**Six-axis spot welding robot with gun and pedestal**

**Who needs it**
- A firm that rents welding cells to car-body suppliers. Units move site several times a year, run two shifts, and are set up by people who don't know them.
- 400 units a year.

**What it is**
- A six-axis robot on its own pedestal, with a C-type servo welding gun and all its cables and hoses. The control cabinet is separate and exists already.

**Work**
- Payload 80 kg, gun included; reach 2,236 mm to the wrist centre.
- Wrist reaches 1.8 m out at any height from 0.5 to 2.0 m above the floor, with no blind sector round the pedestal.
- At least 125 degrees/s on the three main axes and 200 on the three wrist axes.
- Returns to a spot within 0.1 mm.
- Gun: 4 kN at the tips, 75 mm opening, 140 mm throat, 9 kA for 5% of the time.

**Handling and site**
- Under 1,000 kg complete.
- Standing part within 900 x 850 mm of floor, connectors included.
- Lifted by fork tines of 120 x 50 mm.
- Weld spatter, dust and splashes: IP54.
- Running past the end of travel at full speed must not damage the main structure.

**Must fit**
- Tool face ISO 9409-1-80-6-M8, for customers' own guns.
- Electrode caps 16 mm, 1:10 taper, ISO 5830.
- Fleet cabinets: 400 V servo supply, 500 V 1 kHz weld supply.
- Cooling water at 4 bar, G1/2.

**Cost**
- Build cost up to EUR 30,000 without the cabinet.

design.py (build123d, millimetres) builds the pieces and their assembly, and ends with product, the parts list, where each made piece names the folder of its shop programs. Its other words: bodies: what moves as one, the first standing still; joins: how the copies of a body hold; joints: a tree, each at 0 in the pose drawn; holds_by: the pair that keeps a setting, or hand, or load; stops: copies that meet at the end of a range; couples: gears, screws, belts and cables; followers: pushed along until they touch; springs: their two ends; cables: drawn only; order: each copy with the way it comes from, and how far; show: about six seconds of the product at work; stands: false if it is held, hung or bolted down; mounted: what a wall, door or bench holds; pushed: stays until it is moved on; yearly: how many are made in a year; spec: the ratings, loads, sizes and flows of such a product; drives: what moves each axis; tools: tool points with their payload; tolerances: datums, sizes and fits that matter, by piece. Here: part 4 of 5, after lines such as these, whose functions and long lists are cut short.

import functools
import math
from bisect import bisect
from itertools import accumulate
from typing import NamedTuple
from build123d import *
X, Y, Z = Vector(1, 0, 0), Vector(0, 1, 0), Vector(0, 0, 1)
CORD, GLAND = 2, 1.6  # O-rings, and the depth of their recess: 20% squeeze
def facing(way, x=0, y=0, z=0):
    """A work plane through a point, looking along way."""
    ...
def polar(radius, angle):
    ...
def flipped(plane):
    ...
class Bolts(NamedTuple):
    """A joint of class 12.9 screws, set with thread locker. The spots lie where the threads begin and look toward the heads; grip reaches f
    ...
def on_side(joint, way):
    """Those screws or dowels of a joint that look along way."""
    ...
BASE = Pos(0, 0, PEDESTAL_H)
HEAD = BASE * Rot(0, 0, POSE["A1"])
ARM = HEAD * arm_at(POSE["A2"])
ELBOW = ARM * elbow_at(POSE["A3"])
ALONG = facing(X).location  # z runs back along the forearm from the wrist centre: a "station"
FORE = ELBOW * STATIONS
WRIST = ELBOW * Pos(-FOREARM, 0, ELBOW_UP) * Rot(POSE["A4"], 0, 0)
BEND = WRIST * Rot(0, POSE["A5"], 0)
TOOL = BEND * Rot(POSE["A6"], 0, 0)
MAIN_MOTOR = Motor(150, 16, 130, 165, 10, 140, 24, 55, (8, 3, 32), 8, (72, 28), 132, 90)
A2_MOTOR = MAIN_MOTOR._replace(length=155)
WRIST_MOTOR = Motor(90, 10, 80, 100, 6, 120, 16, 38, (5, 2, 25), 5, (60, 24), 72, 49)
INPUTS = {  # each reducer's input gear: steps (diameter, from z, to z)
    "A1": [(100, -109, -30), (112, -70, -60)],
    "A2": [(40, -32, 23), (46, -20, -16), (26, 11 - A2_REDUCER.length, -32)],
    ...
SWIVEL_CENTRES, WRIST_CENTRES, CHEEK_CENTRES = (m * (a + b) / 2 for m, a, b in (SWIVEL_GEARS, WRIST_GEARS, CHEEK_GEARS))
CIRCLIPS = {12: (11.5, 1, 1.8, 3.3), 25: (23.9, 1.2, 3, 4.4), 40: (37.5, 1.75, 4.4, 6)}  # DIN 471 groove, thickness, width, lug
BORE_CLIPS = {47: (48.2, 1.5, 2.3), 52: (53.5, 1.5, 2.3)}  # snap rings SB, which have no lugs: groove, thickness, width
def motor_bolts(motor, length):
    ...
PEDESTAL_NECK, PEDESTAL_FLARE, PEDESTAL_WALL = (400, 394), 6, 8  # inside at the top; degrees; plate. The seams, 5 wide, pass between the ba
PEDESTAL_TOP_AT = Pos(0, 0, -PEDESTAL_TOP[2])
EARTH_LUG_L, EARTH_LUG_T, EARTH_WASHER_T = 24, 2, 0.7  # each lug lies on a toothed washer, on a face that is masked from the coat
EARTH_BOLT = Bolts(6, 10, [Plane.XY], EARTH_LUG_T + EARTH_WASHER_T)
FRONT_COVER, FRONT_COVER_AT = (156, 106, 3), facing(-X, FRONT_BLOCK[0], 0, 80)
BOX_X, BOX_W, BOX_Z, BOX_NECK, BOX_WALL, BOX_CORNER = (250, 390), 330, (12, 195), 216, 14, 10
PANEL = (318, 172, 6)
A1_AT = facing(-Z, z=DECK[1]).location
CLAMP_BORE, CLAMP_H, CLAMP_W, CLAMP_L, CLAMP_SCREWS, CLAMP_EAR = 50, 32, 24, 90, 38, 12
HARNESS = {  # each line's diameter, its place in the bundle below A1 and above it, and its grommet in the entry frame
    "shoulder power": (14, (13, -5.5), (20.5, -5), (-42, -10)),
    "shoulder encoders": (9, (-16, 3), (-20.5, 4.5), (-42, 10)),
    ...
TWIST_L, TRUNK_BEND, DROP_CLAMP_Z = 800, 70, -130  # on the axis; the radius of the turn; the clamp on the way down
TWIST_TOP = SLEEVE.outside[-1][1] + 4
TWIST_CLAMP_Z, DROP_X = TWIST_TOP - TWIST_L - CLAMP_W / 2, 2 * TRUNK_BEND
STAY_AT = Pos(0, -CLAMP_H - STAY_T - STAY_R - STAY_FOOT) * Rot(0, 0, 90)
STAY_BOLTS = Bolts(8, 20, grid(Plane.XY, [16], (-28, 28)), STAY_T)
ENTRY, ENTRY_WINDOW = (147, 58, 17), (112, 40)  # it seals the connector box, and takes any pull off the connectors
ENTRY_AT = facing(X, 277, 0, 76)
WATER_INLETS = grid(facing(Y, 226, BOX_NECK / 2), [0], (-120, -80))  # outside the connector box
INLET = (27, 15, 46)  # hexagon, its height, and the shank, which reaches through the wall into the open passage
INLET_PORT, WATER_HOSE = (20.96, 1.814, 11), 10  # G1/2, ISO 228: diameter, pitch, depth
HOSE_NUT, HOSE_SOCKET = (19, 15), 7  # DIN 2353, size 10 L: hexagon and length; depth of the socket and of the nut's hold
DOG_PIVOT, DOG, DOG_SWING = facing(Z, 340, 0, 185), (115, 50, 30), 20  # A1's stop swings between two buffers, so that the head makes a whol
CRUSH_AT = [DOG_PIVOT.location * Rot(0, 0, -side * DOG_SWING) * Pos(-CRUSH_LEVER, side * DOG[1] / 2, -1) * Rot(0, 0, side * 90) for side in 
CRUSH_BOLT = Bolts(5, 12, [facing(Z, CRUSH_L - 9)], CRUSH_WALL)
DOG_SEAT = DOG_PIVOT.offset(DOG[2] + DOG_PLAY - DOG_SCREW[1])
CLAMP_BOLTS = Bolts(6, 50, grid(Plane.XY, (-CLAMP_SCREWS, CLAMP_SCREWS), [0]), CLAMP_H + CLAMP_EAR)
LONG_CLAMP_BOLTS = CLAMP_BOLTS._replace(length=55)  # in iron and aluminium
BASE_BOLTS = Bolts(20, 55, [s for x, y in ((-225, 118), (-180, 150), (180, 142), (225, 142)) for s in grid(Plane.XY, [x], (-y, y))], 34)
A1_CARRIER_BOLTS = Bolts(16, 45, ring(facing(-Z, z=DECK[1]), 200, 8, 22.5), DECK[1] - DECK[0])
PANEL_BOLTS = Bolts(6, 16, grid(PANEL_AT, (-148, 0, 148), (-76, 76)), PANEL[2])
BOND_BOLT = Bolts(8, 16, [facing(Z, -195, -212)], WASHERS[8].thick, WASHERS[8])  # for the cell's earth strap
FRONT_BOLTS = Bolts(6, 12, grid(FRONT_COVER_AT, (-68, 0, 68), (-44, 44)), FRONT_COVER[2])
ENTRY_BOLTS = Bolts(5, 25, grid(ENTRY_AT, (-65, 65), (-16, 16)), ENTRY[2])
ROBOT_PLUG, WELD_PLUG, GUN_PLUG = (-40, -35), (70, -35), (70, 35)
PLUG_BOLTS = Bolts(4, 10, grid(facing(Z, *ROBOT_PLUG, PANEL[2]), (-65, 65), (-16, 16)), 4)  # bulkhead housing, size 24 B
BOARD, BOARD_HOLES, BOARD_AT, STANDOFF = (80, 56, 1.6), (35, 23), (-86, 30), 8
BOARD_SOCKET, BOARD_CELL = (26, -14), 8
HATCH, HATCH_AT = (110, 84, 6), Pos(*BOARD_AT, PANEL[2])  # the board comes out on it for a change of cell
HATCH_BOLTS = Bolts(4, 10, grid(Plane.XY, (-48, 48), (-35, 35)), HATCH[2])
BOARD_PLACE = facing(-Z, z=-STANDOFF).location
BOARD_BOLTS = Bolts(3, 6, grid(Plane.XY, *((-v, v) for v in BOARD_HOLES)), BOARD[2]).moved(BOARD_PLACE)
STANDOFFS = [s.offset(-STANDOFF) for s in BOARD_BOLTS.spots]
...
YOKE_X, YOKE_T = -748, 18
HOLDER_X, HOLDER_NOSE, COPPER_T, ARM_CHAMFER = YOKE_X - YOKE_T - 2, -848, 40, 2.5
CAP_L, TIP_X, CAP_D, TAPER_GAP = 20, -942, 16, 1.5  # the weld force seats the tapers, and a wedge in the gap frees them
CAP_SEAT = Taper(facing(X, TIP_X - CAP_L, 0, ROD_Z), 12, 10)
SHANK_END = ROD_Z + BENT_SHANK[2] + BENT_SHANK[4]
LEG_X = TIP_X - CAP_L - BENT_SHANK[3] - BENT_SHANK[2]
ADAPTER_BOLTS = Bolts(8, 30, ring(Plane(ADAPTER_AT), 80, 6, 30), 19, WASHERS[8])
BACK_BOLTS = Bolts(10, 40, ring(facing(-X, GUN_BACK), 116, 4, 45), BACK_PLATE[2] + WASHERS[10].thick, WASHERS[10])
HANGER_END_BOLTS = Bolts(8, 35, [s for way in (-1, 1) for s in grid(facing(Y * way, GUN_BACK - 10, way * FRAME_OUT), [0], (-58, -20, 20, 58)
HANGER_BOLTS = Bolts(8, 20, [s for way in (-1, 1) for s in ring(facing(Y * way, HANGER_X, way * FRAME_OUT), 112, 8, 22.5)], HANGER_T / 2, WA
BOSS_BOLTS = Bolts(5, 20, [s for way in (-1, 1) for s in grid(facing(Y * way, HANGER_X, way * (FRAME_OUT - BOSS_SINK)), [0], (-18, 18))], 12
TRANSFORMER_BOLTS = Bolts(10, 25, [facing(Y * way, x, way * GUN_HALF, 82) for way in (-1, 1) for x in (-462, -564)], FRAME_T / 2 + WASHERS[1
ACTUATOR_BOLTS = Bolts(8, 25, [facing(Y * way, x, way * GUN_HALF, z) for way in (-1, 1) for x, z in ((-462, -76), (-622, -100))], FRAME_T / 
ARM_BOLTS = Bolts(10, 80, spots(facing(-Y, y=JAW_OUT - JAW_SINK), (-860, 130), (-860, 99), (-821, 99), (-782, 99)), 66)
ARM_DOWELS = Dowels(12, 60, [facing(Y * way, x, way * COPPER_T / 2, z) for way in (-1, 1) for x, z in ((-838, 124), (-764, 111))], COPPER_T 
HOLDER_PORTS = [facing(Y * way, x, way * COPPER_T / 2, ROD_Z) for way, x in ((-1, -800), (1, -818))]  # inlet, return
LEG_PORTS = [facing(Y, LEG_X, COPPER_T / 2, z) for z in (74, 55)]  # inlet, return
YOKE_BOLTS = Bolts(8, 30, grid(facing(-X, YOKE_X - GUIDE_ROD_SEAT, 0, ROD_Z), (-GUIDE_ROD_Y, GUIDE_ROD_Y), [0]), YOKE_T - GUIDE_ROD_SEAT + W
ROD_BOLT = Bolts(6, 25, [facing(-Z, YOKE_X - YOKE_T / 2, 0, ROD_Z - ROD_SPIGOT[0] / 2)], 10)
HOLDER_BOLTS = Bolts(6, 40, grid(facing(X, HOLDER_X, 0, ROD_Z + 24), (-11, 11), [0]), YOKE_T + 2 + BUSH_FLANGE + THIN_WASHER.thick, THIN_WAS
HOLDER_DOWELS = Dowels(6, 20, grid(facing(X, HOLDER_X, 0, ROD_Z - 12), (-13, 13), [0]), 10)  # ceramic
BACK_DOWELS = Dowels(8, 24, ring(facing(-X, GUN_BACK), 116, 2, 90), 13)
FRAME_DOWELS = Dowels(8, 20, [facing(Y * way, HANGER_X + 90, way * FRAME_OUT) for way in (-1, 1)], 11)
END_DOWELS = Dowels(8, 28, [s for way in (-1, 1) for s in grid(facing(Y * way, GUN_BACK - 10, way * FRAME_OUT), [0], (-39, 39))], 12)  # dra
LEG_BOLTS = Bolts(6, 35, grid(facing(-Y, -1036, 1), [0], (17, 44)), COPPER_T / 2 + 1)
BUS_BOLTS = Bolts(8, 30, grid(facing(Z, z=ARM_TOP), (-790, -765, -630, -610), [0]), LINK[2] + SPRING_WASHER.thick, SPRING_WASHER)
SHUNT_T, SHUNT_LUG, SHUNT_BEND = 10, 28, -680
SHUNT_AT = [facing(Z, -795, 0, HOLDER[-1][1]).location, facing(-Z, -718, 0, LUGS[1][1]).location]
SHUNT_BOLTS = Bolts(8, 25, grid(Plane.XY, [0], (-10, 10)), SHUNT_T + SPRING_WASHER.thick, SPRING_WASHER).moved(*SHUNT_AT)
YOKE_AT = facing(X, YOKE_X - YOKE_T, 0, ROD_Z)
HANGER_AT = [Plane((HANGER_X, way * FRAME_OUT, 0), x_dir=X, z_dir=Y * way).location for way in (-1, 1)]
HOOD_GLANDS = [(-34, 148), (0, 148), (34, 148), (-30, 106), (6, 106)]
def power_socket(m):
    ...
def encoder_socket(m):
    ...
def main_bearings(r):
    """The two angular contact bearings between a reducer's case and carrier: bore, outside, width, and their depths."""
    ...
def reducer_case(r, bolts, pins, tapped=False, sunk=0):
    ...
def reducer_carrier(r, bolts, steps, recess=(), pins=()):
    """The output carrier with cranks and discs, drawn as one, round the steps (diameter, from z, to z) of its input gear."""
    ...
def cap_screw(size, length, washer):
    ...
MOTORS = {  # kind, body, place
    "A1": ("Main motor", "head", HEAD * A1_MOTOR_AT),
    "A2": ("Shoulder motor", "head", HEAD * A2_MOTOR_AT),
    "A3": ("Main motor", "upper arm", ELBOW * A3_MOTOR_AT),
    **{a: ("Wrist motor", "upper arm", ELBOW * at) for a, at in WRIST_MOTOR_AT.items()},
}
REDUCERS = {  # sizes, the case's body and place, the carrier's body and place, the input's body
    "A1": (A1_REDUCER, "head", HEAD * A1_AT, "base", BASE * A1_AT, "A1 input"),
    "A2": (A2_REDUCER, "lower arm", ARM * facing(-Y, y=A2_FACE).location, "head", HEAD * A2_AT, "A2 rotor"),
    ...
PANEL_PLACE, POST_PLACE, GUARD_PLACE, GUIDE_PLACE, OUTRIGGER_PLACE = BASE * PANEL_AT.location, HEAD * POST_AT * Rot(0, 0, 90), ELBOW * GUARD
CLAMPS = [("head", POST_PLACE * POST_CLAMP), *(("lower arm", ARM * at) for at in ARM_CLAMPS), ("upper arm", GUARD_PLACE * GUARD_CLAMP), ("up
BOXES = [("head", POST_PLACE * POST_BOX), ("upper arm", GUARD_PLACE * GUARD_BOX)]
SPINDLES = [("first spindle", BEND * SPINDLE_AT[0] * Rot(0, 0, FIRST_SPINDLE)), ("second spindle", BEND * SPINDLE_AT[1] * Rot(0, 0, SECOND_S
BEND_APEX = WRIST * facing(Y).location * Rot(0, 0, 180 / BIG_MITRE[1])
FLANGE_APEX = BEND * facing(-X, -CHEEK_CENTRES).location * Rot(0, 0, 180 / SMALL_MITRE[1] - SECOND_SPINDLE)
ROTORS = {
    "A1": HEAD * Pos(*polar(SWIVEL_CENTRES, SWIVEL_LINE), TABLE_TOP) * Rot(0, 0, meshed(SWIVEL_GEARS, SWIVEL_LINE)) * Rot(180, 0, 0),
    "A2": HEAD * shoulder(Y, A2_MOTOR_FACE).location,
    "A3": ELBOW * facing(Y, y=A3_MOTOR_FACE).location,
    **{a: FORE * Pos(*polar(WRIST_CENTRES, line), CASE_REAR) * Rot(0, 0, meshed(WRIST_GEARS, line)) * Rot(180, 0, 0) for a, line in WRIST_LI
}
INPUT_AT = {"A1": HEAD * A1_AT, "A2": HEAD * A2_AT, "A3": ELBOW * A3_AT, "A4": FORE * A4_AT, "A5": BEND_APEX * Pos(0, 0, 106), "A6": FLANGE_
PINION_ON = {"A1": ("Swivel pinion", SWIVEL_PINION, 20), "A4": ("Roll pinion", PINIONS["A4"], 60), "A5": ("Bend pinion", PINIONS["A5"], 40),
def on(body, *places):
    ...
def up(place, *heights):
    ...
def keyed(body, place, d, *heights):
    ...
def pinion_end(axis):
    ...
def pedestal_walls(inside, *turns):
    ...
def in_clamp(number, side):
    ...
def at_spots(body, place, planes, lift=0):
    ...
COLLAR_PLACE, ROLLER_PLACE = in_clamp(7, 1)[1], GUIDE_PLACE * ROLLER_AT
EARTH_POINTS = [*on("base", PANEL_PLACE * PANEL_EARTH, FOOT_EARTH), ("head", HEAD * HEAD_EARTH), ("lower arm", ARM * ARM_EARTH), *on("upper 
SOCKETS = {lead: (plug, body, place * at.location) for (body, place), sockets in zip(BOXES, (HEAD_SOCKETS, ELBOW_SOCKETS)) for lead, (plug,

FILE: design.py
DOWELS = {  # the pins, their body and frame, and the piece that each is sunk in
    "Barrel dowel": (BARREL_DOWELS, "upper arm", FORE, ["Roll barrel-1"] * 2),
    "A4 case dowel": (A4_DOWELS, "upper arm", FORE, ["Roll barrel-1"] * 2),
    "A5 case dowel": (A5_DOWELS, "wrist", WRIST, ["Wrist housing-1"] * 2),
    "Flange dowel": (FLANGE_DOWEL, "gun", TOOL, ["Tool flange-1"]),
    "Cheek dowel": (CHEEK_DOWELS, "bend", BEND, ["Bend cheek-1"] * 2),
    "Back plate dowel": (BACK_DOWELS, "gun", TOOL, ["Gun adapter-1"] * 2),
    "Hanger end dowel": (END_DOWELS, "gun", TOOL, ["Gun back plate-1"] * 4),
    "Frame dowel": (FRAME_DOWELS, "gun", TOOL, ["Left gun frame-1", "Right gun frame-1"]),
    "Holder dowel": (HOLDER_DOWELS, "electrode", TOOL, ["Moving holder-1"] * 2),
    "Arm dowel": (on_side(ARM_DOWELS, -Y), "gun", TOOL, ["Fixed arm-1"] * 2),
}
PLACES = {
    "Pedestal foot": on("base", Location()),
    "Pedestal side": pedestal_walls(PEDESTAL_NECK[1], 0, 180),
    "Pedestal end": pedestal_walls(PEDESTAL_NECK[0], 90, 270),
    "Pedestal top": on("base", BASE * PEDESTAL_TOP_AT),
    "Base": on("base", BASE),
    "Base washer": at_spots("base", BASE, BASE_BOLTS.spots, 31),
    "Cable sleeve": on("base", BASE),
    "Harness stay": on("base", BASE * STAY_AT),
    "Connector plate": on("base", PANEL_PLACE),
    "Robot connector": on("base", PANEL_PLACE * Pos(*ROBOT_PLUG, PANEL[2])),
    **{
        name: on("base", PANEL_PLACE * Pos(*at, in_panel)) + at_spots("upper arm", OUTRIGGER_PLACE, [spot], in_outrigger)
        for pair, at, spot in zip((("Round connector", "Connector nut"), ("Gun connector", "Gun connector nut")), (WELD_PLUG, GUN_PLUG), BULKHEAD_AT)
        for name, in_panel, in_outrigger in zip(pair, (PANEL[2], -5), (0, -OUTRIGGER.thickness - 5))
    },
    "Water inlet": at_spots("base", BASE, WATER_INLETS),
    "Bulkhead coupling": at_spots("upper arm", OUTRIGGER_PLACE, BULKHEAD_AT[2:]),
    "Hose nut": (
        at_spots("base", BASE, map(flipped, WATER_INLETS), INLET[2] - HOSE_SOCKET)
        + at_spots("upper arm", OUTRIGGER_PLACE, map(flipped, BULKHEAD_AT[2:]), OUTRIGGER.thickness + BULKHEAD_ENDS[0] - HOSE_SOCKET)
        + at_spots("upper arm", OUTRIGGER_PLACE, BULKHEAD_AT[2:], BULKHEAD_ENDS[1] - HOSE_SOCKET)
    ),
    "Coupling nut": at_spots("upper arm", OUTRIGGER_PLACE, BULKHEAD_AT[2:], -OUTRIGGER.thickness - 5),
    "Earth washer": EARTH_POINTS,
    "Earth lug": [(body, *up(at, EARTH_WASHER_T)) for body, at in EARTH_POINTS],
    "Front cover": at_spots("base", BASE, [FRONT_COVER_AT]),
    "Entry frame": at_spots("base", BASE, [ENTRY_AT]),
    "Swivel dog": at_spots("dog", BASE, [DOG_PIVOT]),
    "Dog screw": at_spots("base", BASE, [DOG_SEAT]),
    "Crush tube": on("base", *(BASE * at for at in CRUSH_AT)),
    "Battery hatch": on("base", PANEL_PLACE * HATCH_AT),
    "Standoff": at_spots("base", PANEL_PLACE * HATCH_AT, STANDOFFS),
    "Battery board": on("base", PANEL_PLACE * HATCH_AT * BOARD_PLACE),
    "Turning head": on("head", HEAD),
    "Sleeve seal": on("head", HEAD * facing(-Z, z=TABLE_TOP - 3).location),
    "Lug cap": on("head", HEAD * facing(Y, *NOSE).location),
    "Lifting bracket": on("head", *(HEAD * at for at in LIFT_AT)),
    "Harness post": on("head", POST_PLACE),
    "Input seal": [(MOTORS[a][1], MOTORS[a][2] * Pos(0, 0, 10)) for a in ("A2", "A3")],
    "Lower arm": on("lower arm", ARM),
    "Arm cover": at_spots("lower arm", ARM, WINDOWS),
    "Shoulder buffer": at_spots("head", HEAD, A2_BUFFERS),
    "Stop buffer": at_spots("upper arm", ELBOW, [ELBOW_BUFFER]) + at_spots("lower arm", ARM, [ARM_BUFFER]),
    "Elbow housing": on("upper arm", ELBOW),
    "Motor guard": on("upper arm", GUARD_PLACE),
    "Forearm": on("upper arm", FORE),
    "Roll barrel": on("upper arm", FORE),
    "Bearing plate": on("upper arm", FORE),
    "Shaft seal": on("upper arm", *up(FORE, PLATE_SEAL), FORE * facing(-Z, z=BARREL_SEAL).location),
    "Outer shaft": on("A4 shaft", FORE),
    "Wheel spacer": on("A4 shaft", FORE),
    "Middle shaft": on("A5 shaft", FORE),
    "Inner shaft": on("A6 shaft", FORE),
    **{name: on(f"{a} shaft", *up(FORE, WHEEL_AT[a])) for a, name in zip(WHEEL_AT, ("Roll wheel", "Bend wheel", "Flange wheel"))},
    **{name: on(f"{a} rotor", pinion_end(a) * Rot(180, 0, 0)) for a, (name, *_) in PINION_ON.items()},
    "Swivel pinion washer": on("A1 rotor", pinion_end("A1")),
    "Pinion washer": [(f"{a} rotor", pinion_end(a)) for a in WHEEL_AT],

    "Needle bearing": on("A5 shaft", *up(FORE, FRONT_CUPS[0], MIDDLE_SEAT + 3, FRONT_CUPS[1])),
    "Inner shaft seal": on("A5 shaft", *up(FORE, MIDDLE_SEAT)),
    "Large needle bearing": on("A4 shaft", *up(FORE, OUTER_SEAT + 4)),
    "Middle shaft seal": on("A4 shaft", *up(FORE, OUTER_SEAT)),
    "Neck seal": on("wrist", *up(FORE, NECK_SEAL)),
    "Thrust washer": on("A6 shaft", *up(FORE, 28, WHEEL_AT["A6"] - SHIM - 1)),
    "Shim": on("A6 shaft", *up(FORE, WHEEL_AT["A6"] - SHIM)),
    "Thin bearing outer ring": on("upper arm", *up(FORE, 745)),
    "Thin bearing inner ring": on("A4 shaft", *up(FORE, 745)),
    "Fork bearing outer ring": on("wrist", *up(WRIST * SPINDLE_AT[0], BEND_BEARING)),
    "Fork bearing inner ring": on("bend", *up(WRIST * SPINDLE_AT[0], BEND_BEARING)),
    "Neck bearing outer ring": on("wrist", *up(FORE, 50, 62)),
    "Neck bearing inner ring": on("A5 shaft", *up(FORE, 50, 62)),
    "Small bearing outer ring": [("bend", at) for _, place in SPINDLES for at in up(place, 28, 68)] + on("upper arm", *up(FORE, TAIL_BEARING)) + on("roller", *up(ROLLER_PLACE, *ROLLER_BEARINGS)),
    "Small bearing inner ring": [(body, at) for body, place in SPINDLES for at in up(place, 28, 68)] + on("A6 shaft", *up(FORE, TAIL_BEARING)) + on("upper arm", *up(ROLLER_PLACE, *ROLLER_BEARINGS)),
    "Plate circlip": on("upper arm", *up(FORE, 752)),
    "Sleeve circlip": on("wrist", *up(FORE, 50 - BORE_CLIPS[47][1])),
    "Large circlip": on("A4 shaft", *up(FORE, WHEEL_AT["A4"] + WHEEL_W)),
    "Middle circlip": on("A5 shaft", *up(FORE, 31.8, WHEEL_AT["A5"] + WHEEL_W)) + on("A5 input", *up(BEND_APEX, 31.8)) + on("A5 shaft", *up(FORE, WHEEL_AT["A5"] - CIRCLIPS[25][1])),
    "Small circlip": [(body, at) for body, place in SPINDLES for at in up(place, 13, 92)] + on("A6 shaft", *up(FORE, 13, WHEEL_AT["A6"] + WHEEL_W)) + on("A6 input", *up(FLANGE_APEX, 13)) + on("A6 shaft", *up(FORE, TAIL_BEARING - 1, TAIL_BEARING + 8)) + on("upper arm", *up(ROLLER_PLACE, ROLLER_BEARINGS[1] + 8)),
    "Large key": keyed("A4 shaft", FORE, *SHAFT_KEYS["A4"]) + keyed("A5 shaft", FORE, *SHAFT_KEYS["A5"]) + keyed("A5 input", BEND_APEX, 25, 42),
    "Small key": [key for body, place in SPINDLES for key in keyed(body, place, 12, *SPINDLE_KEYS)] + keyed("A6 shaft", FORE, *SHAFT_KEYS["A6"]) + keyed("A6 input", FLANGE_APEX, 12, 21),
    "Large mitre gear": [("A5 shaft", FORE), ("A5 input", BEND_APEX)],
    "Small mitre gear": [*SPINDLES, ("A6 shaft", FORE), ("A6 input", FLANGE_APEX)],
    "Wrist housing": on("wrist", WRIST),
    "Bearing sleeve": on("wrist", FORE),
    "Bend body": on("bend", BEND),
    "Bend cheek": on("bend", BEND),
    "Cheek cover": on("bend", BEND * CHEEK_COVER_AT),
    "Gear cover": on("bend", BEND * GEAR_COVER_AT),
    "Spindle cartridge": on("bend", *(BEND * at for at in SPINDLE_AT)),
    "Spindle": SPINDLES,
    "Transfer gear": [(body, place * Pos(0, 0, 92) * Rot(180, 0, 0)) for body, place in SPINDLES],
    "Tool flange": on("gun", TOOL * A6_AT),
    **{name: at_spots(body, frame, pins.spots, -pins.sunk) for name, (pins, body, frame, _) in DOWELS.items()},
    "Grease plug": (
        at_spots("head", HEAD, HEAD_PORTS) + at_spots("lower arm", ARM, ARM_PORTS) + at_spots("upper arm", ELBOW, ELBOW_PORTS) + at_spots("upper arm", FORE, BARREL_PORTS[0].spots)
        + at_spots("wrist", WRIST, WRIST_PORTS[0].spots) + at_spots("bend", BEND, NOSE_PORTS[0].spots, -5) + at_spots("bend", BEND * GEAR_COVER_AT, COVER_PORTS)
    ),
    "Bend seal": on("wrist", WRIST * facing(Y, y=WRIST_LEFT).location),
    "Deck O-ring": on("base", *up(BASE * A1_AT, GLAND / 2)),
    "Motor O-ring": on("head", *up(HEAD * A1_MOTOR_AT, 5)),
    "Carrier O-ring": [(REDUCERS[a][3], *up(REDUCERS[a][4], GLAND / 2)) for a in ("A2", "A3")],
    "Wrist motor O-ring": [("upper arm", *up(MOTORS[a][2], 4 + GLAND / 2)) for a in WHEEL_AT],
    "Forearm O-ring": on("upper arm", *up(FORE, CASE_FRONT - GLAND / 2)),
    "Plate O-ring": on("upper arm", *up(FORE, PLATE_RING)),
    "Neck O-ring": on("wrist", *up(WRIST * ALONG, ROLL_FACE - GLAND / 2)),
    "Cartridge O-ring": [("bend", *up(BEND * at, CARTRIDGE_RING)) for at in SPINDLE_AT],
    "Cover O-ring": on("bend", BEND * GEAR_COVER_AT * Pos(-CHEEK_CENTRES / 2, 0, -GLAND / 2)),
    "Shank O-ring": on("gun", TOOL * Pos(LEG_X, 0, SHANK_END + GLAND / 2)),
    "Junction box": BOXES[:1],
    "Elbow junction box": BOXES[1:],
    "Angled plug": [(MOTORS[a][1], MOTORS[a][2] * power_socket(m).location * Rot(0, 0, turn)) for a, m, turn in (("A1", MAIN_MOTOR, 0), ("A2", A2_MOTOR, -30), ("A3", MAIN_MOTOR, 180))],
    "Encoder plug": [(MOTORS[a][1], MOTORS[a][2] * encoder_socket(m).location) for a, m in zip(MOTORS, (MAIN_MOTOR, A2_MOTOR, MAIN_MOTOR, *[WRIST_MOTOR] * 3))],
    "Straight plug": [("upper arm", MOTORS[a][2] * power_socket(WRIST_MOTOR).location) for a in WHEEL_AT],
    "Clamp saddle": CLAMPS,
    "Clamp cap": CLAMPS,
    "Guide plate": on("upper arm", GUIDE_PLACE),
    "Guide roller": on("roller", ROLLER_PLACE),
    "Roller axle": on("upper arm", ROLLER_PLACE),
    "Hose spring": on("upper arm", GUIDE_PLACE * GUIDE_CLAMPS[0] * facing(-Y, 0, -CLAMP_W / 2 - SPRING_SEAT, CLAMP_H).location),
    "Hose bush": [in_clamp(6, -1)],
    "Hose anchor": [in_clamp(5, -1), in_clamp(8, -1)],
    "Hose ring": on("upper arm", ELBOW * HOSE_RING_AT),
    "Clamp liner": [in_clamp(n, 1) for n in (1, 2, 3, 4)],
    "Trunk liner": [in_clamp(n, 1) for n in (9, 10)],
    "Spring collar": on("hose collar", COLLAR_PLACE),
    "Outrigger": on("upper arm", OUTRIGGER_PLACE),
    "Gun adapter": on("gun", TOOL * ADAPTER_AT),
    "Gun hanger": on("gun", *(TOOL * at for at in HANGER_AT)),
    "Centring boss": on("gun", *(TOOL * at for at in HANGER_AT)),
    **{name: on("gun", TOOL) for name in ("Gun back plate", "Left gun frame", "Right gun frame", "Transformer", "Transformer hood", "Upper terminal", "Lower terminal", "Actuator body", "Fixed arm", "Laminated link", "Bent shank", "Bent cooling tube")},
    "Shunt lug": [(body, TOOL * at) for body, at in zip(("electrode", "gun"), SHUNT_AT)],
    **{name: on("electrode", TOOL) for name in ("Actuator rod", "Yoke", "Moving holder", "Straight cooling tube")},
    "Arm insulator": on("gun", *(TOOL * facing(-Y, y=y).location for y in (-COPPER_T / 2, COPPER_T / 2 + 2))),
    "Insulating sleeve": at_spots("gun", TOOL, ARM_BOLTS.spots, 12),
    "Arm washer": at_spots("gun", TOOL, ARM_BOLTS.spots, 64) + at_spots("gun", TOOL, ARM_BOLTS.spots, -2),
    "Arm nut": at_spots("gun", TOOL, map(flipped, ARM_BOLTS.spots), 2),
    "Guide rod": on("electrode", *(TOOL * flipped(s).location for s in YOKE_BOLTS.spots)),
    "Holder insulator": on("electrode", TOOL * YOKE_AT.offset(-2).location),
    "Insulating bush": at_spots("electrode", TOOL, HOLDER_BOLTS.spots, YOKE_T + 2),
    "Straight shank": on("electrode", TOOL * facing(-X, HOLDER_NOSE, 0, ROD_Z).location),
    "Electrode cap": [("electrode", TOOL * facing(-X, TIP_X - STROKE[0] + CAP_L, 0, ROD_Z).location), ("gun", TOOL * CAP_SEAT.spot.location)],
    "Water fitting": at_spots("electrode", TOOL, HOLDER_PORTS) + at_spots("gun", TOOL, LEG_PORTS),
}
BOX_PLUGS = []  # each plug's copy, and its box
for plug, body, place in SOCKETS.values():
    PLACES.setdefault(plug, []).append((body, place))
    BOX_PLUGS.append((f"{plug}-{len(PLACES[plug])}", "Junction box-1" if body == "head" else "Elbow junction box-1"))
for axis, (kind, body, place) in MOTORS.items():
    for part in ("frame", "winding", "brake", "encoder"):
        PLACES.setdefault(f"{kind} {part}", []).append((body, place))
    PLACES.setdefault(f"{kind} rotor", []).append((f"{axis} rotor", ROTORS[axis]))
for axis, (sizes, body, place, output, output_place, driver) in REDUCERS.items():
    PLACES[f"{axis} reducer case"], PLACES[f"{axis} reducer carrier"], PLACES[f"{axis} input gear"] = on(body, place), on(output, output_place), on(driver, INPUT_AT[axis])
    PLACES[f"{axis} main bearing"] = on(body, *up(place, *(-depth for depth in main_bearings(sizes)[3])))
    PLACES[f"{axis} case seal"] = on(body, *up(place, -sizes.seal))

SCREWS = {  # the joint, and the bodies and frames in which it stands
    "Base bolt": (BASE_BOLTS, on("base", BASE)),
    "Bonding screw": (BOND_BOLT, on("base", BASE)),
    "Stay screw": (STAY_BOLTS, PLACES["Harness stay"]),
    "A1 carrier screw": (A1_CARRIER_BOLTS, on("base", BASE)),
    "Crush tube screw": (CRUSH_BOLT, PLACES["Crush tube"]),
    "Panel screw": (PANEL_BOLTS, on("base", BASE)),
    "Front cover screw": (FRONT_BOLTS, on("base", BASE)),
    "Entry screw": (ENTRY_BOLTS, on("base", BASE)),
    "Connector screw": (PLUG_BOLTS, on("base", PANEL_PLACE)),
    "Earth screw": (EARTH_BOLT, EARTH_POINTS),
    "Hatch screw": (HATCH_BOLTS, PLACES["Battery hatch"]),
    "Board screw": (BOARD_BOLTS, PLACES["Battery hatch"]),
    "A1 case screw": (A1_CASE_BOLTS, on("head", HEAD)),
    "Main motor screw": (motor_bolts(MAIN_MOTOR, 30), [MOTORS[a][1:] for a in ("A1", "A2", "A3")]),
    "A2 carrier screw": (A2_CARRIER_BOLTS, on("head", HEAD)),
    "Lug screw": (NOSE_BOLT, on("head", HEAD)),
    "Bracket screw": (LIFT_BOLTS, PLACES["Lifting bracket"]),
    "Post screw": (POST_BOLTS, on("head", HEAD * POST_AT)),
    "A2 case screw": (A2_CASE_BOLTS, on("lower arm", ARM)),
    "A3 carrier screw": (A3_CARRIER_BOLTS, on("lower arm", ARM)),
    "Arm cover screw": (COVER_BOLTS, PLACES["Arm cover"]),
    "A3 case screw": (A3_CASE_BOLTS, on("upper arm", ELBOW)),
    "Wrist motor screw": (WRIST_MOTOR_BOLTS, on("upper arm", ELBOW)),
    "Forearm screw": (FOREARM_BOLTS, on("upper arm", ELBOW)),
    "Outrigger screw": (OUTRIGGER_BOLTS, PLACES["Outrigger"]),
    "Guard screw": (GUARD_BOLTS, on("upper arm", ELBOW)),
    "Barrel screw": (BARREL_BOLTS, on("upper arm", FORE)),
    "Plate screw": (PLATE_BOLTS, on("upper arm", FORE)),
    "A4 case screw": (A4_CASE_BOLTS, on("upper arm", FORE)),
    "Guide screw": (GUIDE_BOLTS, PLACES["Guide plate"]),
    "Roller screw": (ROLLER_BOLT, PLACES["Guide plate"]),
    "Wrist screw": (WRIST_BOLTS, on("wrist", WRIST)),
    "A5 case screw": (A5_CASE_BOLTS, on("wrist", WRIST)),
    "A5 carrier screw": (A5_CARRIER_BOLTS, on("bend", BEND)),
    "Cheek screw": (CHEEK_BOLTS, on("bend", BEND)),
    "Cheek cover screw": (CHEEK_COVER_BOLTS, on("bend", BEND)),
    "Cartridge screw": (CARTRIDGE_BOLTS, PLACES["Spindle cartridge"]),
    "Gear cover screw": (GEAR_COVER_BOLTS, on("bend", BEND)),
    "A6 case screw": (A6_CASE_BOLTS, on("bend", BEND)),
    "Flange screw": (FLANGE_BOLTS, on("gun", TOOL)),
    "Clamp screw": (CLAMP_BOLTS, CLAMPS[:1] + CLAMPS[3:7] + CLAMPS[8:]),
    "Long clamp screw": (LONG_CLAMP_BOLTS, CLAMPS[1:3] + CLAMPS[7:8]),
    "Box screw": (HEAD_BOX_BOLTS, BOXES[:1]),
    "Elbow box screw": (ELBOW_BOX_BOLTS, BOXES[1:]),
    **{f"{name} screw": (Bolts((MAIN_MOTOR if a == "A1" else WRIST_MOTOR).end_screw, length, [Plane.XY], (SWIVEL_WASHER if a == "A1" else PINION_WASHER)[1]), on(f"{a} rotor", pinion_end(a))) for a, (name, _, length) in PINION_ON.items()},
    **{name: (bolts, on("gun", TOOL)) for name, bolts in {"Adapter screw": ADAPTER_BOLTS, "Back plate screw": BACK_BOLTS, "Hanger end screw": HANGER_END_BOLTS, "Hanger screw": HANGER_BOLTS, "Boss screw": BOSS_BOLTS, "Transformer screw": TRANSFORMER_BOLTS, "Actuator screw": ACTUATOR_BOLTS, "Arm bolt": ARM_BOLTS, "Shank screw": LEG_BOLTS, "Bus bar screw": BUS_BOLTS, "Terminal screw": SHUNT_BOLTS.some(2, 4)}.items()},
    **{name: (bolts, on("electrode", TOOL)) for name, bolts in {"Yoke screw": YOKE_BOLTS, "Rod screw": ROD_BOLT, "Holder screw": HOLDER_BOLTS, "Shunt screw": SHUNT_BOLTS.some(0, 2)}.items()},
}
for name, (bolts, frames) in SCREWS.items():
    PLACES[name] = [(body, frame * head) for body, frame in frames for head in bolts.heads()]


def copies(name, piece):
    return [place * piece for _, place in PLACES[name]]


def screws(name):
    bolts = SCREWS[name][0]
    return copies(name, cap_screw(bolts.size, bolts.length, bolts.washer))


def unit_bolts(name, place):
    """A screwed joint as the bought unit at place sees it."""
    bolts, ((_, frame),) = SCREWS[name]
    return bolts.moved(frame).seen(place)


CARRIER_SCREWS = {"A1": "A1 carrier screw", "A2": "A2 carrier screw", "A3": "A3 carrier screw", "A4": "Wrist screw", "A5": "A5 carrier screw", "A6": "Flange screw"}


def case_of(axis):
    pins = {"A4": A4_DOWELS.seen(A4_AT), "A5": A5_DOWELS.seen(A5_AT)}.get(axis)
    return reducer_case(REDUCERS[axis][0], unit_bolts(f"{axis} case screw", REDUCERS[axis][2]), pins, tapped=axis == "A2", sunk=9 * (axis == "A3"))


def carrier_of(axis):
    recess, pins = {"A4": [(80, 4)], "A6": [FLANGE_PILOT]}.get(axis, ()), FLANGE_DOWEL.seen(A6_AT).under() * (axis == "A6")
    return reducer_carrier(REDUCERS[axis][0], unit_bolts(CARRIER_SCREWS[axis], REDUCERS[axis][4]), INPUTS[axis], recess, pins)


def names(name, *numbers):
    return [f"{name}-{n}" for n in numbers or range(1, len(PLACES[name]) + 1)]


def point(place, *p):
    return [round(v, 3) for v in (place * Pos(*p)).position]


def way(place, direction=Z):
    return [round(v, 6) for v in ((place * Pos(direction)).position - place.position).normalized()]


# ---------------------------------------------------------------- harness and dress pack

FRAMES = {"base": BASE, "head": HEAD, "lower arm": ARM, "upper arm": ELBOW, "gun": TOOL, "electrode": TOOL}
BLACK, GREEN, RED, EARTH = "black rubber", "#2f8f5b rubber", "#8c3a30 rubber", "#8fae2c rubber"


def stop(body, p, direction=None, place=None):
    place = place or FRAMES[body]
    return [(body, Vector(point(place, *p)), direction and Vector(way(place, Vector(direction))))]


def via(body, *points):
    return [s for p in points for s in stop(body, p)]


def on_copy(name, number, p, direction):
    body, place = PLACES[name][number - 1]
    return stop(body, p, direction, place)


def through_clamp(number, sign=-1):
    return [s for end in (-1, 1) for s in on_copy("Clamp saddle", number, (0, end * sign * CLAMP_W / 2, CLAMP_H), Y * sign)]


def headed(route):
    """Gives each free point of a route the heading of the arc through it and its neighbours."""
    for k, (body, p, heading) in enumerate(route):
        if not heading:
            before, after = p - route[k - 1][1], route[k + 1][1] - p
            heading = (before / before.length**2 + after / after.length**2).normalized()
        yield body, p, heading


def beside(route, u, v):
    """The way of one line of a bundle."""
    side, line = Y, []
    for body, p, heading in headed(route):
        side = (side - heading * side.dot(heading)).normalized()
        line.append((body, p + side * u + heading.cross(side) * v, heading))
    return line


def harness_line(name, start, route, *rest):
    """A line from the base, through its grommet if it has one, round the turn in the pedestal, and along route in the bundle."""
    d, below, above, grommet = HARNESS[name]
    entry = [s for z in (ENTRY[2], BOX_X[0] - ENTRY_AT.origin.X) for s in on_copy("Entry frame", 1, (*grommet, z), -Z)] if grommet else []
    return cable(d, BLACK, start, entry, beside(PEDESTAL_WAY, *below), beside(route, *above), *rest)


def cable(d, finish, *stretches):
    return {"d": d, "finish": finish, "through": [[body, [round(v, 1) for v in p], [round(v, 3) for v in heading]] for body, p, heading in headed(sum(stretches, []))]}


def from_panel(x, y, depth=15):
    return stop("base", (x, y, -depth), -Z, PANEL_PLACE)


def plug_end(plug):
    return 0, 0, PLUGS[plug].outside[-1][1] if plug in PLUGS else HOOD_GLAND[1]


def at_box(lead, sign=1):
    """The back of a lead's plug on its junction box; sign is 1 where the cable leaves and -1 where it arrives."""
    plug, body, place = SOCKETS[lead]
    return stop(body, plug_end(plug), Z * sign, place)


def to_power(number):
    return on_copy("Angled plug", number, (-44, 0, 34), X) if number < 4 else on_copy("Straight plug", number - 3, plug_end("Straight plug"), -Z)


def to_encoder(number):
    return on_copy("Encoder plug", number, plug_end("Encoder plug"), -Z)

def under_outrigger(number, u=0, v=0):
    return stop("upper arm", (u, v, -20), Z, OUTRIGGER_PLACE * BULKHEAD_AT[number - 1].location)


def over_outrigger(number, u=0, v=0):
    return stop("upper arm", (u, v, 24), Z, OUTRIGGER_PLACE * BULKHEAD_AT[number - 1].location)


def at_nut(number, sign=1):
    return on_copy("Hose nut", number, (0, 0, HOSE_NUT[1]), Z * sign)


def to_earth(number):
    return on_copy("Earth lug", number, (EARTH_LUG_L, 0, 4), -X)


def to_gland(number):
    return stop("gun", (TRANSFORMER[1] + 56, *HOOD_GLANDS[number - 1]), -X)


def hose_end(clamp, angle, radius=14):
    u, v = polar(radius, angle)
    return on_copy("Clamp saddle", clamp, (u, CLAMP_W / 2, CLAMP_H + v), Y if CLAMPS[clamp - 1][0] == "gun" else -Y)


def shunt_strand(y):
    (start, _, low), (end, _, high) = (point(at, SHUNT_LUG / 2, 0, SHUNT_T / 2) for at in SHUNT_AT)
    return stop("electrode", (start, y, low), X) + stop("gun", (SHUNT_BEND, y, low), X) + stop("gun", (SHUNT_BEND + (high - low) / 2, y, (low + high) / 2), Z) + stop("gun", (SHUNT_BEND, y, high), -X) + stop("gun", (end, y, high), -X)


TURN_Z = TWIST_CLAMP_Z - CLAMP_W / 2
PEDESTAL_WAY = stop("base", (158, 0, -14), (-0.35, 0, -1)) + through_clamp(9, -1) + stop("base", (DROP_X, 0, TURN_Z), -Z) + stop("base", (TRUNK_BEND, 0, TURN_Z - TRUNK_BEND), -X) + through_clamp(10, 1)
SWIVEL_WAY = stop("head", (0, 0, TWIST_TOP), Z)
SHOULDER_LOOP = through_clamp(1, 1) + via("head", (-270, 26, 420)) + via("lower arm", (-30, 26, 20)) + through_clamp(2, -1)
ARM_WAY = SWIVEL_WAY + SHOULDER_LOOP + via("lower arm", (-72, 8, 330)) + through_clamp(3, -1) + via("lower arm", (-70, 62, 630), (-64, 124, 800)) + through_clamp(4, -1)
DRESS_WAY = ARM_WAY + stop("upper arm", (-24, 156, 350), (-0.6, -0.3, 0.7))
HOSE_WAY = (  # 1,200 from the guide to the gun, and the take-up. The straight wrist needs 880, and 1,230 when fully wound; wound and bent, 1,330
    through_clamp(5, -1) + on_copy("Hose ring", 1, (0, 0, 0), Z) + via("upper arm", (204, -2, 574), (182, -20, 412), (48, -48, 330)) + stop("upper arm", (0, 0, SPRING_COLLAR.start), Z, COLLAR_PLACE) + through_clamp(6, 1)
    + on_copy("Hose bush", 1, (0, 0, -CLAMP_W - 6), -Z) + stop("upper arm", (-258, 6, 36), (-0.2, 1, -0.25), GUIDE_PLACE) + via("upper arm", (-616, 96, 188), (-548, 164, 16))
    + via("gun", (-518, 150, -296), (-540, 148, -214), (-490, 142, 0), (-382, 130, 56)) + through_clamp(8, 1)
)
ROBOT_X, ROBOT_Y = ROBOT_PLUG
WELD_POLES = {"weld U": (-4, -6), "weld V": (-4, 6), "weld earth": (7, 0)}
GUN_POLES = {"gun motor": (5, 0), "gun signals": (-5, 0)}
CABLES = [
    # Trunks from the connector plate: power and encoders to the head's box and to the elbow's
    harness_line("shoulder power", from_panel(ROBOT_X - 13, ROBOT_Y), SWIVEL_WAY, via("head", (-22, 44, 452), (-84, 72, 496)), at_box("shoulder power", -1)),
    harness_line("shoulder encoders", from_panel(ROBOT_X - 39, ROBOT_Y), SWIVEL_WAY, via("head", (-24, 50, 410), (-100, 166, 424), (-140, 196, 364)), at_box("shoulder encoders", -1)),
    harness_line("elbow power", from_panel(ROBOT_X + 39, ROBOT_Y), ARM_WAY, via("upper arm", (46, 266, 356), (44, 180, 462)), at_box("elbow power", -1)),
    harness_line("elbow encoders", from_panel(ROBOT_X + 13, ROBOT_Y), ARM_WAY, via("upper arm", (10, 212, 330), (-16, 110, 392), (2, -6, 364), (14, -24, 310)), at_box("elbow encoders", -1)),
    cable(4, RED, on_copy("Battery board", 1, (*BOARD_SOCKET, BOARD[2]), Z), via("base", (320, -70, 158), (300, -100, 120), (325, -100, 84)), stop("base", (ROBOT_X - 48, ROBOT_Y + 10, -15), Z, PANEL_PLACE)),
    # Two weld cores and their earth, gun motor, gun signals, and water to and fro, up to the outrigger.
    *(harness_line(name, on_copy("Round connector", 1, (*at, -20), -Z), DRESS_WAY, under_outrigger(1, *at)) for name, at in WELD_POLES.items()),
    *(harness_line(name, on_copy("Gun connector", 1, (*at, -20), -Z), DRESS_WAY, under_outrigger(2, *at)) for name, at in GUN_POLES.items()),
    harness_line("flow", at_nut(1) + via("base", (222, 6, 98), (190, -16, 38)), DRESS_WAY, at_nut(3, -1)),
    harness_line("return", at_nut(2) + via("base", (204, 6, 62)), DRESS_WAY, at_nut(4, -1)),
    # Arches into the protective hose, and the hose with its spring guide
    cable(10, BLACK, over_outrigger(1, *WELD_POLES["weld U"]), via("upper arm", (-314, -8, 606), (-226, 4, 712)), hose_end(5, 180)),
    cable(10, BLACK, over_outrigger(1, *WELD_POLES["weld V"]), via("upper arm", (-314, 6, 606), (-226, 16, 714)), hose_end(5, 120)),
    cable(9, BLACK, over_outrigger(1, *WELD_POLES["weld earth"]), via("upper arm", (-300, 0, 610), (-220, 10, 698)), hose_end(5, 0, 0)),
    cable(9, BLACK, over_outrigger(2, *GUN_POLES["gun motor"]), via("upper arm", (-304, 42, 614), (-224, 32, 702)), hose_end(5, 0)),
    cable(8, BLACK, over_outrigger(2, *GUN_POLES["gun signals"]), via("upper arm", (-316, 38, 604), (-228, 28, 716)), hose_end(5, 60)),
    cable(WATER_HOSE, BLACK, at_nut(5), via("upper arm", (-236, 0, 614), (-170, 10, 684)), hose_end(5, 240)),
    cable(WATER_HOSE, BLACK, at_nut(6), via("upper arm", (-212, 36, 606), (-140, 28, 680)), hose_end(5, 300)),
    cable(HOSE_D, "#22242e rubber", HOSE_WAY),
    # Power with brake, and encoder, to each motor
    cable(10, BLACK, at_box("A1 power"), via("head", (-96, 214, 346), (-22, 256, 356)), to_power(1)),
    cable(6, BLACK, at_box("A1 encoder"), via("head", (-90, 226, 400), (34, 240, 398)), to_encoder(1)),
    cable(10, BLACK, at_box("A2 power"), via("head", (-266, 32, 326), (-220, -86, 366)), stop("head", (LEAD_HOLE[0] - 8, -190, LEAD_HOLE[1]), -Y), stop("head", (LEAD_HOLE[0] - 8, -280, LEAD_HOLE[1]), -Y), to_power(2)),
    cable(6, BLACK, at_box("A2 encoder"), via("head", (-240, 34, 298), (-196, -84, 360)), stop("head", (LEAD_HOLE[0] + 8, -190, LEAD_HOLE[1]), -Y), stop("head", (LEAD_HOLE[0] + 8, -290, LEAD_HOLE[1]), -Y), via("head", (-280, -410, 420)), to_encoder(2)),
    cable(10, BLACK, at_box("A3 power"), via("upper arm", (70, -80, 220), (30, -168, 200)), to_power(3)),
    cable(6, BLACK, at_box("A3 encoder"), via("upper arm", (10, -220, 200), (-86, -290, 90)), to_encoder(3)),
    cable(8, BLACK, at_box("A4 power"), via("upper arm", (12, -166, 248), (-58, -200, 222)), to_power(4)),
    cable(6, GREEN, at_box("A4 encoder"), via("upper arm", (40, -100, 250), (-10, -168, 230)), to_encoder(4)),
    cable(8, BLACK, at_box("A5 power"), via("upper arm", (40, -16, 320), (-38, 44, 404)), to_power(5)),
    cable(6, BLACK, at_box("A5 encoder"), via("upper arm", (14, 6, 320), (-24, 34, 356)), to_encoder(5)),
    cable(8, BLACK, at_box("A6 power"), via("upper arm", (18, 102, 80), (-66, 188, 106)), to_power(6)),
    cable(6, BLACK, at_box("A6 encoder"), via("upper arm", (-6, 100, 96), (-40, 150, 116)), to_encoder(6)),
    # On the gun: two weld cores, earth and water in a loop round the wrist; the gun motor's leads; water to both electrodes
    cable(11, BLACK, hose_end(8, 270), via("gun", (-282, 72, -126), (-236, -34, -100), (-198, -106, -14), (-118, -136, -32), (-144, -118, -126), (-270, -104, -80), (-352, -122, -8), (-304, -106, 126), (-320, -58, 154)), to_gland(1)),
    cable(11, BLACK, hose_end(8, 45), via("gun", (-292, 84, -140), (-242, -38, -114), (-204, -114, -6), (-122, -144, -22), (-150, -126, -116), (-276, -120, -66), (-344, -122, 6), (-314, -60, 112)), to_gland(2)),
    cable(9, GREEN, hose_end(8, 90), via("gun", (-310, 76, -128), (-300, -40, -116), (-300, -112, -40), (-270, -104, 50), (-310, -20, 136)), to_gland(3)),
    cable(10, BLACK, hose_end(8, 225), via("gun", (-270, 72, -122), (-216, -34, -94), (-172, -102, -14), (-120, -146, -38), (-166, -154, -114), (-272, -118, -46), (-320, -126, 18), (-322, -78, 88)), to_gland(4)),
    cable(10, RED, hose_end(8, 135), via("gun", (-260, 86, -128), (-204, -26, -92), (-170, -102, -20), (-92, -132, -52), (-140, -106, -130), (-264, -94, -84), (-364, -130, -8), (-318, -64, 96)), to_gland(5)),
    cable(9, BLACK, hose_end(8, 0), via("gun", (-390, 112, -138)), stop("gun", (ACTUATOR[1] - 56, 35, ROD_Z - 64), -Y)),
    cable(8, BLACK, hose_end(8, 315), via("gun", (-380, 98, -128)), stop("gun", (ACTUATOR[1] - 30, 35, ROD_Z - 64), -Y)),
    cable(5, BLACK, hose_end(8, 180), via("gun", (-306, 84, -96), (-316, 46, -50), (-340, 40, 60)), stop("gun", (TRANSFORMER[1] + 22, 40, HOOD_GLANDS[3][1]), -X)),
    cable(8, GREEN, stop("gun", (TRANSFORMER[0], -36, 45), -X), via("gun", (-700, -44, 44)), via("electrode", (-790, -80, -36)), on_copy("Water fitting", 1, (0, 0, 18), -Z)),
    cable(8, BLACK, stop("gun", (TRANSFORMER[0], 36, 45), -X), via("gun", (-700, 44, 44)), via("electrode", (-794, 82, -32)), on_copy("Water fitting", 2, (0, 0, 18), -Z)),
    cable(8, BLACK, stop("gun", (TRANSFORMER[0], 40, 164), -X), via("gun", (-680, 40, 169), (-820, 48, 162), (-968, 78, 92)), on_copy("Water fitting", 3, (0, 0, 18), -Z)),
    cable(8, RED, stop("gun", (TRANSFORMER[0], 27, 164), -X), via("gun", (-680, 27, 169), (-790, 44, 164), (-964, 80, 72)), on_copy("Water fitting", 4, (0, 0, 18), -Z)),
    # Protective earth: from the connectors to the base, from the junction boxes to head, lower arm and elbow, from the weld connector
    # to the outrigger, and from the connector plate to the pedestal
    cable(5, EARTH, from_panel(ROBOT_X + 48, ROBOT_Y + 11), via("base", (318, 54, 108), (294, 50, 116)), to_earth(7)),
    cable(7, EARTH, on_copy("Round connector", 1, (7, 9, -20), -Z), via("base", (312, 84, 110)), to_earth(7)),
    cable(5, EARTH, on_copy("Junction box", 1, (-20, -20, BOX_H), Z), via("head", (-90, 140, 264)), to_earth(3)),
    cable(5, EARTH, on_copy("Junction box", 1, (2, 38, BOX_H), Z), via("head", (-70, 140, 326), (-56, 50, 384)), beside(SWIVEL_WAY + SHOULDER_LOOP, -8, 13.5)[len(SWIVEL_WAY) :], via("lower arm", (-4, 2, 240), (44, 2, 130)), to_earth(4)),
    cable(5, EARTH, on_copy("Elbow junction box", 1, (-BOX_L / 2, -30, 12), -X), via("upper arm", (-120, 104, 270), (-216, 116, 298)), to_earth(5)),
    cable(5, EARTH, over_outrigger(1, -12, 0), via("upper arm", (-220, -4, 452)), to_earth(6)),
    cable(7, EARTH, on_copy("Earth lug", 1, (EARTH_LUG_L, 0, 4), X), via("base", (380, 222, 116), (250, 280, -20), (232, 300, -400), (270, 322, -630)), to_earth(2)),
    # The shunt's four strands carry the weld current to the moving electrode
    *(cable(SHUNT_T, "copper", shunt_strand(SHUNT_T * (k - 1.5))) for k in range(4)),
]


# ---------------------------------------------------------------- order of assembly


def put(what, place=None, direction=Z, travel=60, **more):
    step = {"put": [what] if isinstance(what, str) else what, **more}
    return [step if place is None else {**step, "from": way(place, direction), "travel": travel}]


def each(name, *numbers, direction=Z, travel=40):
    """Copies that come along their own axis; those that come the same way share a step."""
    steps = {}
    for copy in names(name, *numbers):
        steps.setdefault(tuple(way(PLACES[name][int(copy.rpartition("-")[2]) - 1][1], direction)), []).append(copy)
    return [{"put": group, "from": list(toward), "travel": travel} for toward, group in steps.items()]


def tighten(name, *numbers):
    return each(name, *numbers, travel=SCREWS[name][0].length + 4)


def over_the_post(copy):
    """A piece of the head's clamp comes over the harness post, down behind the shoulder barrel, and along its own axis."""
    return put(copy, path=[[round(v * far, 3) for v in way(CLAMPS[0][1], toward)] for toward, far in ((Z, 40), (X, 110), (-Z, 160), (X, 400))])


def from_the_side(name, lift, centre):
    """Copies under an overhang: each comes in sideways, toward centre, and then goes down its own axis."""
    steps = []
    for copy, (_, place) in zip(names(name), PLACES[name]):
        axis, out = Vector(way(place)), place.position - centre(place.position)
        steps += put(copy, path=[[round(v, 3) for v in move] for move in (axis * lift, (out - axis * out.dot(axis)).normalized() * 500)])
    return steps


def clip(kind, number=1, direction=Z):
    return each(f"{kind} circlip", number, direction=direction, travel=20)


def earth(*numbers):
    return each("Earth washer", *numbers, travel=10) + each("Earth lug", *numbers, travel=10) + tighten("Earth screw", *numbers)


def key_pairs(*numbers):
    return each("Small key", *(2 * n - k for n in numbers for k in (1, 0)), travel=10)


def unit(name, place, direction, travel, *steps):
    """Built aside, and then fitted as one."""
    return [{"group": name, "steps": sum(steps, [])}, *put(f"@{name}", place, direction, travel)]


def reducer(axis):
    return [copy for part in ("reducer case", "reducer carrier", "input gear", "main bearing", "case seal") for copy in names(f"{axis} {part}")]


def motor(axis, *parts):
    kind = MOTORS[axis][0]
    number = [a for a in MOTORS if MOTORS[a][0] == kind].index(axis) + 1
    return [f"{kind} {part}-{number}" for part in parts or ("frame", "winding", "brake", "encoder", "rotor")]


def geared_motor(axis, washer):
    name, at = PINION_ON[axis][0], ROTORS[axis]
    return unit(f"{axis} motor", at, -Z, 130, put(motor(axis)), put(f"{name}-1", at), put(washer, at), tighten(f"{name} screw"))


def spindle_unit(n):
    at, front, rear = SPINDLES[n - 1][1], 2 * n - 1, 2 * n
    return unit(
        f"spindle {n}", at, Z, 110,
        put(f"Spindle-{n}"),
        put(bearing("Small", front), at, -Z),
        put(f"Spindle cartridge-{n}", at, Z, 80),
        put(bearing("Small", rear), at),
        put(f"Cartridge O-ring-{n}", at, -Z),
        key_pairs(front, rear),
        put(f"Small mitre gear-{n}", at, -Z),
        clip("Small", front, -Z),
    )


def bearing(kind, n):
    return [f"{kind} bearing {ring} ring-{n}" for ring in ("outer", "inner")]


ORDER = sum([
    put("Pedestal foot-1"),
    put(names("Pedestal end"), BASE),
    each("Pedestal side"),
    put("Pedestal top-1", BASE),
    tighten("Bonding screw"),
    unit(
        "stay", BASE, Z, 620,
        put("Harness stay-1"),
        each("Clamp saddle", 9, 10),
        put(names("Trunk liner"), BASE, Y, 35),
        each("Clamp cap", 9, 10),
        tighten("Clamp screw", *range(11, 15)),
    ),
    tighten("Stay screw"),
    unit(
        "swivel", BASE, Z, 100,
        put("Turning head-1"),
        put("Sleeve seal-1", HEAD, Z, 20),
        each("Shoulder buffer", travel=20),
        put(reducer("A1"), HEAD, -Z, 140),
        tighten("A1 case screw"),
        unit("base", BASE, -Z, 260, put("Base-1"), each("Water inlet", travel=60), each("Hose nut", 1, 2, travel=15), put("Cable sleeve-1", BASE, Z, 140), put("Deck O-ring-1", BASE, Z, 200)),
        tighten("A1 carrier screw"),
    ),
    *(from_the_side(name, 60, lambda p: Vector(p.X, 0, p.Z)) for name in ("Base washer", "Base bolt")),
    put("Motor O-ring-1", HEAD),
    geared_motor("A1", "Swivel pinion washer-1"),
    tighten("Main motor screw", 1, 2, 3, 4),
    each("Grease plug", 1, 2, travel=15),
    each("Lug cap"),
    tighten("Lug screw"),
    put("Carrier O-ring-1", HEAD, Y),
    put(reducer("A2"), HEAD, Y),
    tighten("A2 carrier screw"),
    put("Input seal-1", HEAD, -Y, 70),
    put("Lower arm-1", HEAD, Y, A2_ROOF),
    tighten("A2 case screw"),
    put(motor("A2"), HEAD, -Y, 120),
    tighten("Main motor screw", 5, 6, 7, 8),
    put("Carrier O-ring-2", ARM, -Y),
    unit("elbow", ELBOW, -Y, 40, put("Elbow housing-1"), put(reducer("A3"), ELBOW, Y, 80), tighten("A3 case screw"), put("Input seal-2", ELBOW, -Y)),
    tighten("A3 carrier screw"),
    each("Stop buffer", travel=20),
    put(motor("A3"), ELBOW, -Y, 100),
    tighten("Main motor screw", 9, 10, 11, 12),
    unit(
        "forearm", FORE, -Z, 110,
        put("Forearm-1"),
        unit("barrel", FORE, -Z, 60, put("Roll barrel-1"), each("A4 case dowel"), each("Barrel dowel")),
        from_the_side("Barrel screw", 30, lambda _: FORE.position),
        put("Shaft seal-2", FORE, -Z, 100),
        put(reducer("A4"), FORE, -Z, 100),
        tighten("A4 case screw"),
        unit(
            "roll shaft", FORE, Z, 540,
            put("Outer shaft-1"),
            put("Middle shaft seal-1", FORE),
            put("Large needle bearing-1", FORE),
            unit("bearing plate", FORE, Z, 60, put("Bearing plate-1"), put("Plate O-ring-1", FORE, -Z), put("Shaft seal-1", FORE, -Z), put(bearing("Thin", 1), FORE), clip("Plate")),
            each("Large key", 1, travel=10),
        ),
        tighten("Plate screw"),
        put("Wheel spacer-1", FORE),
        each("Large key", 2, travel=10),
        put("Roll wheel-1", FORE),
        clip("Large"),
        unit(
            "bend shaft", FORE, -Z, 660,
            put("Middle shaft-1"),
            put("Needle bearing-3", FORE, -Z, 60),
            put("Needle bearing-1", FORE, -Z),
            put("Inner shaft seal-1", FORE),
            put("Needle bearing-2", FORE),
            unit("neck bearings", FORE, -Z, 150, put("Bearing sleeve-1"), put("Neck seal-1", FORE), put(bearing("Neck", 2), FORE, -Z), put(bearing("Neck", 1), FORE, -Z), clip("Sleeve", 1, -Z)),
            each("Large key", 3, travel=5),
            put("Large mitre gear-1", FORE, -Z),
            clip("Middle", 1, -Z),
        ),
        clip("Middle", 4),
        each("Large key", 4, travel=10),
        put("Bend wheel-1", FORE),
        clip("Middle", 2),
        unit("flange shaft", FORE, -Z, 820, put("Inner shaft-1"), put("Thrust washer-1", FORE, -Z), key_pairs(5), put("Small mitre gear-3", FORE, -Z), clip("Small", 5, -Z)),
        put("Thrust washer-2", FORE),
        put("Shim-1", FORE),
        key_pairs(6),
        put("Flange wheel-1", FORE),
        clip("Small", 6),
        clip("Small", 8),
        put(bearing("Small", 5), FORE),
        clip("Small", 9),
        put("Forearm O-ring-1", FORE, Z, 100),
    ),
    tighten("Forearm screw"),
    put(names("Wrist motor O-ring"), FORE),
    *(geared_motor(axis, f"Pinion washer-{n}") for n, axis in enumerate(WHEEL_AT, 1)),
    tighten("Wrist motor screw"),
    put("Neck O-ring-1", FORE, -Z, 170),
    unit("wrist housing", FORE, -Z, 170, put("Wrist housing-1"), each("A5 case dowel")),
    from_the_side("Wrist screw", 34, lambda _: FORE.position),
    unit("bend reducer", WRIST, Y, 60, put(reducer("A5")), each("Large key", 5, travel=10), put("Large mitre gear-2", BEND_APEX, -Z), clip("Middle", 3, -Z)),
    tighten("A5 case screw"),
    put(bearing("Fork", 1), WRIST, -Y),
    put("Bend seal-1", WRIST, -Y),
    unit("cheek", BEND, Y, 60, put("Bend cheek-1"), each("Cheek dowel")),
    tighten("A5 carrier screw"),
    put("Bend body-1", BEND, -Y, 130),
    tighten("Cheek screw"),
    each("Cheek cover"),
    tighten("Cheek cover screw"),
    spindle_unit(1),
    spindle_unit(2),
    tighten("Cartridge screw"),
    *(put(f"Transfer gear-{n}", BEND, -Y) + clip("Small", 2 * n) for n in (1, 2)),
    unit("gear cover", BEND, -Y, 40, put("Gear cover-1"), each("Cover O-ring", direction=-Z)),
    tighten("Gear cover screw"),
    unit("flange reducer", BEND, -X, 70, put(reducer("A6")), key_pairs(7), put("Small mitre gear-4", FLANGE_APEX, -Z), clip("Small", 7, -Z)),
    tighten("A6 case screw"),
    each("Tool flange"),
    each("Flange dowel"),
    tighten("Flange screw"),
    each("Grease plug", *range(3, 17), travel=15),
    *(each(name) + tighten(screw) for name, screw in (("Arm cover", "Arm cover screw"), ("Front cover", "Front cover screw"), ("Outrigger", "Outrigger screw"))),
    unit(
        "hose guide", GUIDE_PLACE, Z, 60,
        put("Guide plate-1"),
        each("Roller axle"),
        tighten("Roller screw"),
        unit("roller", ROLLER_PLACE, Z, 60, put("Guide roller-1"), put(bearing("Small", 6), ROLLER_PLACE, -Z), put(bearing("Small", 7), ROLLER_PLACE)),
        clip("Small", 10),
    ),
    tighten("Guide screw"),
    each("Crush tube"),
    each("Crush tube screw", travel=50),
    each("Swivel dog"),
    each("Dog screw", travel=85),
    earth(3, 5),
    unit("post", POST_PLACE, Z, 60, put("Harness post-1"), each("Junction box"), tighten("Box screw")),
    tighten("Post screw"),
    unit("guard", GUARD_PLACE, Z, 60, put("Motor guard-1"), each("Elbow junction box"), tighten("Elbow box screw")),
    tighten("Guard screw"),
    each("Angled plug", travel=14),
    *(each(plug, travel=14) for plug in (*PLUGS, "Trunk plug")),
    each("Entry frame", travel=130),
    tighten("Entry screw"),
    earth(7),
    unit(
        "connector plate", PANEL_PLACE, Z, 60,
        put("Connector plate-1"),
        each("Robot connector"),
        tighten("Connector screw"),
        each("Round connector", 1),
        each("Connector nut", 1, direction=-Z),
        each("Gun connector", 1),
        each("Gun connector nut", 1, direction=-Z),
    ),
    tighten("Panel screw"),
    unit("battery", PANEL_PLACE, Z, 60, put("Battery hatch-1"), each("Standoff"), each("Battery board"), tighten("Board screw")),
    tighten("Hatch screw"),
    earth(1, 2, 4),
    each("Lifting bracket", direction=-Y),
    tighten("Bracket screw"),
    each("Gun adapter"),
    tighten("Adapter screw"),
    each("Back plate dowel"),
    put("Gun back plate-1", TOOL, -X),
    tighten("Back plate screw"),
    unit(
        "gun", TOOL, -X, 60,
        put(["Actuator body-1", "Actuator rod-1"]),
        each("Guide rod", direction=-Z, travel=80),
        unit(
            "yoke", TOOL, -X, 90,
            put("Yoke-1"),
            put("Holder insulator-1", TOOL, -X),
            unit("moving electrode", TOOL, -X, 40, put("Moving holder-1"), each("Holder dowel"), each("Straight shank"), put("Straight cooling tube-1", TOOL, -X, 130), each("Electrode cap", 1)),
            each("Insulating bush", travel=22),
            tighten("Holder screw"),
        ),
        tighten("Rod screw"),
        tighten("Yoke screw"),
        each("Water fitting", 1, 2),
        put("Right gun frame-1", TOOL, Y),
        tighten("Actuator screw", 3, 4),
        unit("transformer", TOOL, -Y, 130, put(["Transformer-1", "Transformer hood-1", "Upper terminal-1", "Lower terminal-1"]), each("Shunt lug", 2), tighten("Terminal screw")),
        tighten("Transformer screw", 3, 4),
        each("Shunt lug", 1),
        tighten("Shunt screw"),
        put("Arm insulator-2", TOOL, -Y),
        unit("fixed electrode", TOOL, -Y, 60, put("Fixed arm-1"), each("Arm dowel"), each("Insulating sleeve", travel=50), put("Shank O-ring-1", TOOL, -Z), put("Bent shank-1", TOOL, -Z), tighten("Shank screw"), put("Bent cooling tube-1", in_place="threaded"), each("Electrode cap", 2), each("Water fitting", 3, 4)),
        put("Arm insulator-1", TOOL, -Y),
        put("Left gun frame-1", TOOL, -Y),
        tighten("Actuator screw", 1, 2),
        tighten("Transformer screw", 1, 2),
        each("Arm washer", 1, 2, 3, 4),
        tighten("Arm bolt"),
        each("Arm washer", 5, 6, 7, 8, direction=-Z),
        each("Arm nut"),
        put("Laminated link-1", TOOL),
        tighten("Bus bar screw"),
        each("Centring boss"),
        tighten("Boss screw"),
        each("Frame dowel"),
        each("Gun hanger"),
        tighten("Hanger screw"),
    ),
    each("Hanger end dowel"),
    tighten("Hanger end screw"),
    each("Bulkhead coupling"),
    each("Coupling nut", direction=-Z),
    each("Hose nut", 3, 4, 5, 6, travel=15),
    *(each(connector, 2) + each(nut, 2, direction=-Z) for connector, nut in (("Round connector", "Connector nut"), ("Gun connector", "Gun connector nut"))),
    earth(6),
    over_the_post("Clamp saddle-1"),
    each("Clamp saddle", *range(2, 9)),
    unit("hose spring", GUIDE_PLACE, Z, 80, put("Hose spring-1"), each("Hose bush", direction=-Z), each("Spring collar", direction=-Z)),
    *(put(copy, CLAMPS[n - 1][1], Z, 35) for copy, n in zip(names("Hose anchor") + names("Clamp liner", 2, 3, 4), (5, 8, 2, 3, 4))),
    over_the_post("Clamp liner-1"),
    over_the_post("Clamp cap-1"),
    each("Clamp cap", *range(2, 9)),
    tighten("Clamp screw", *range(1, 11)),
    tighten("Long clamp screw"),
    each("Hose ring"),
], [])

# ---------------------------------------------------------------- parts list

BLUE, IRON, CAST_ALU, ALU, STEEL, GEAR_STEEL = "#0a4fb0 paint", "ductile iron", "aluminium A356", "aluminium 6061-T6", "mild steel S235", "case-hardening steel 16MnCr5"
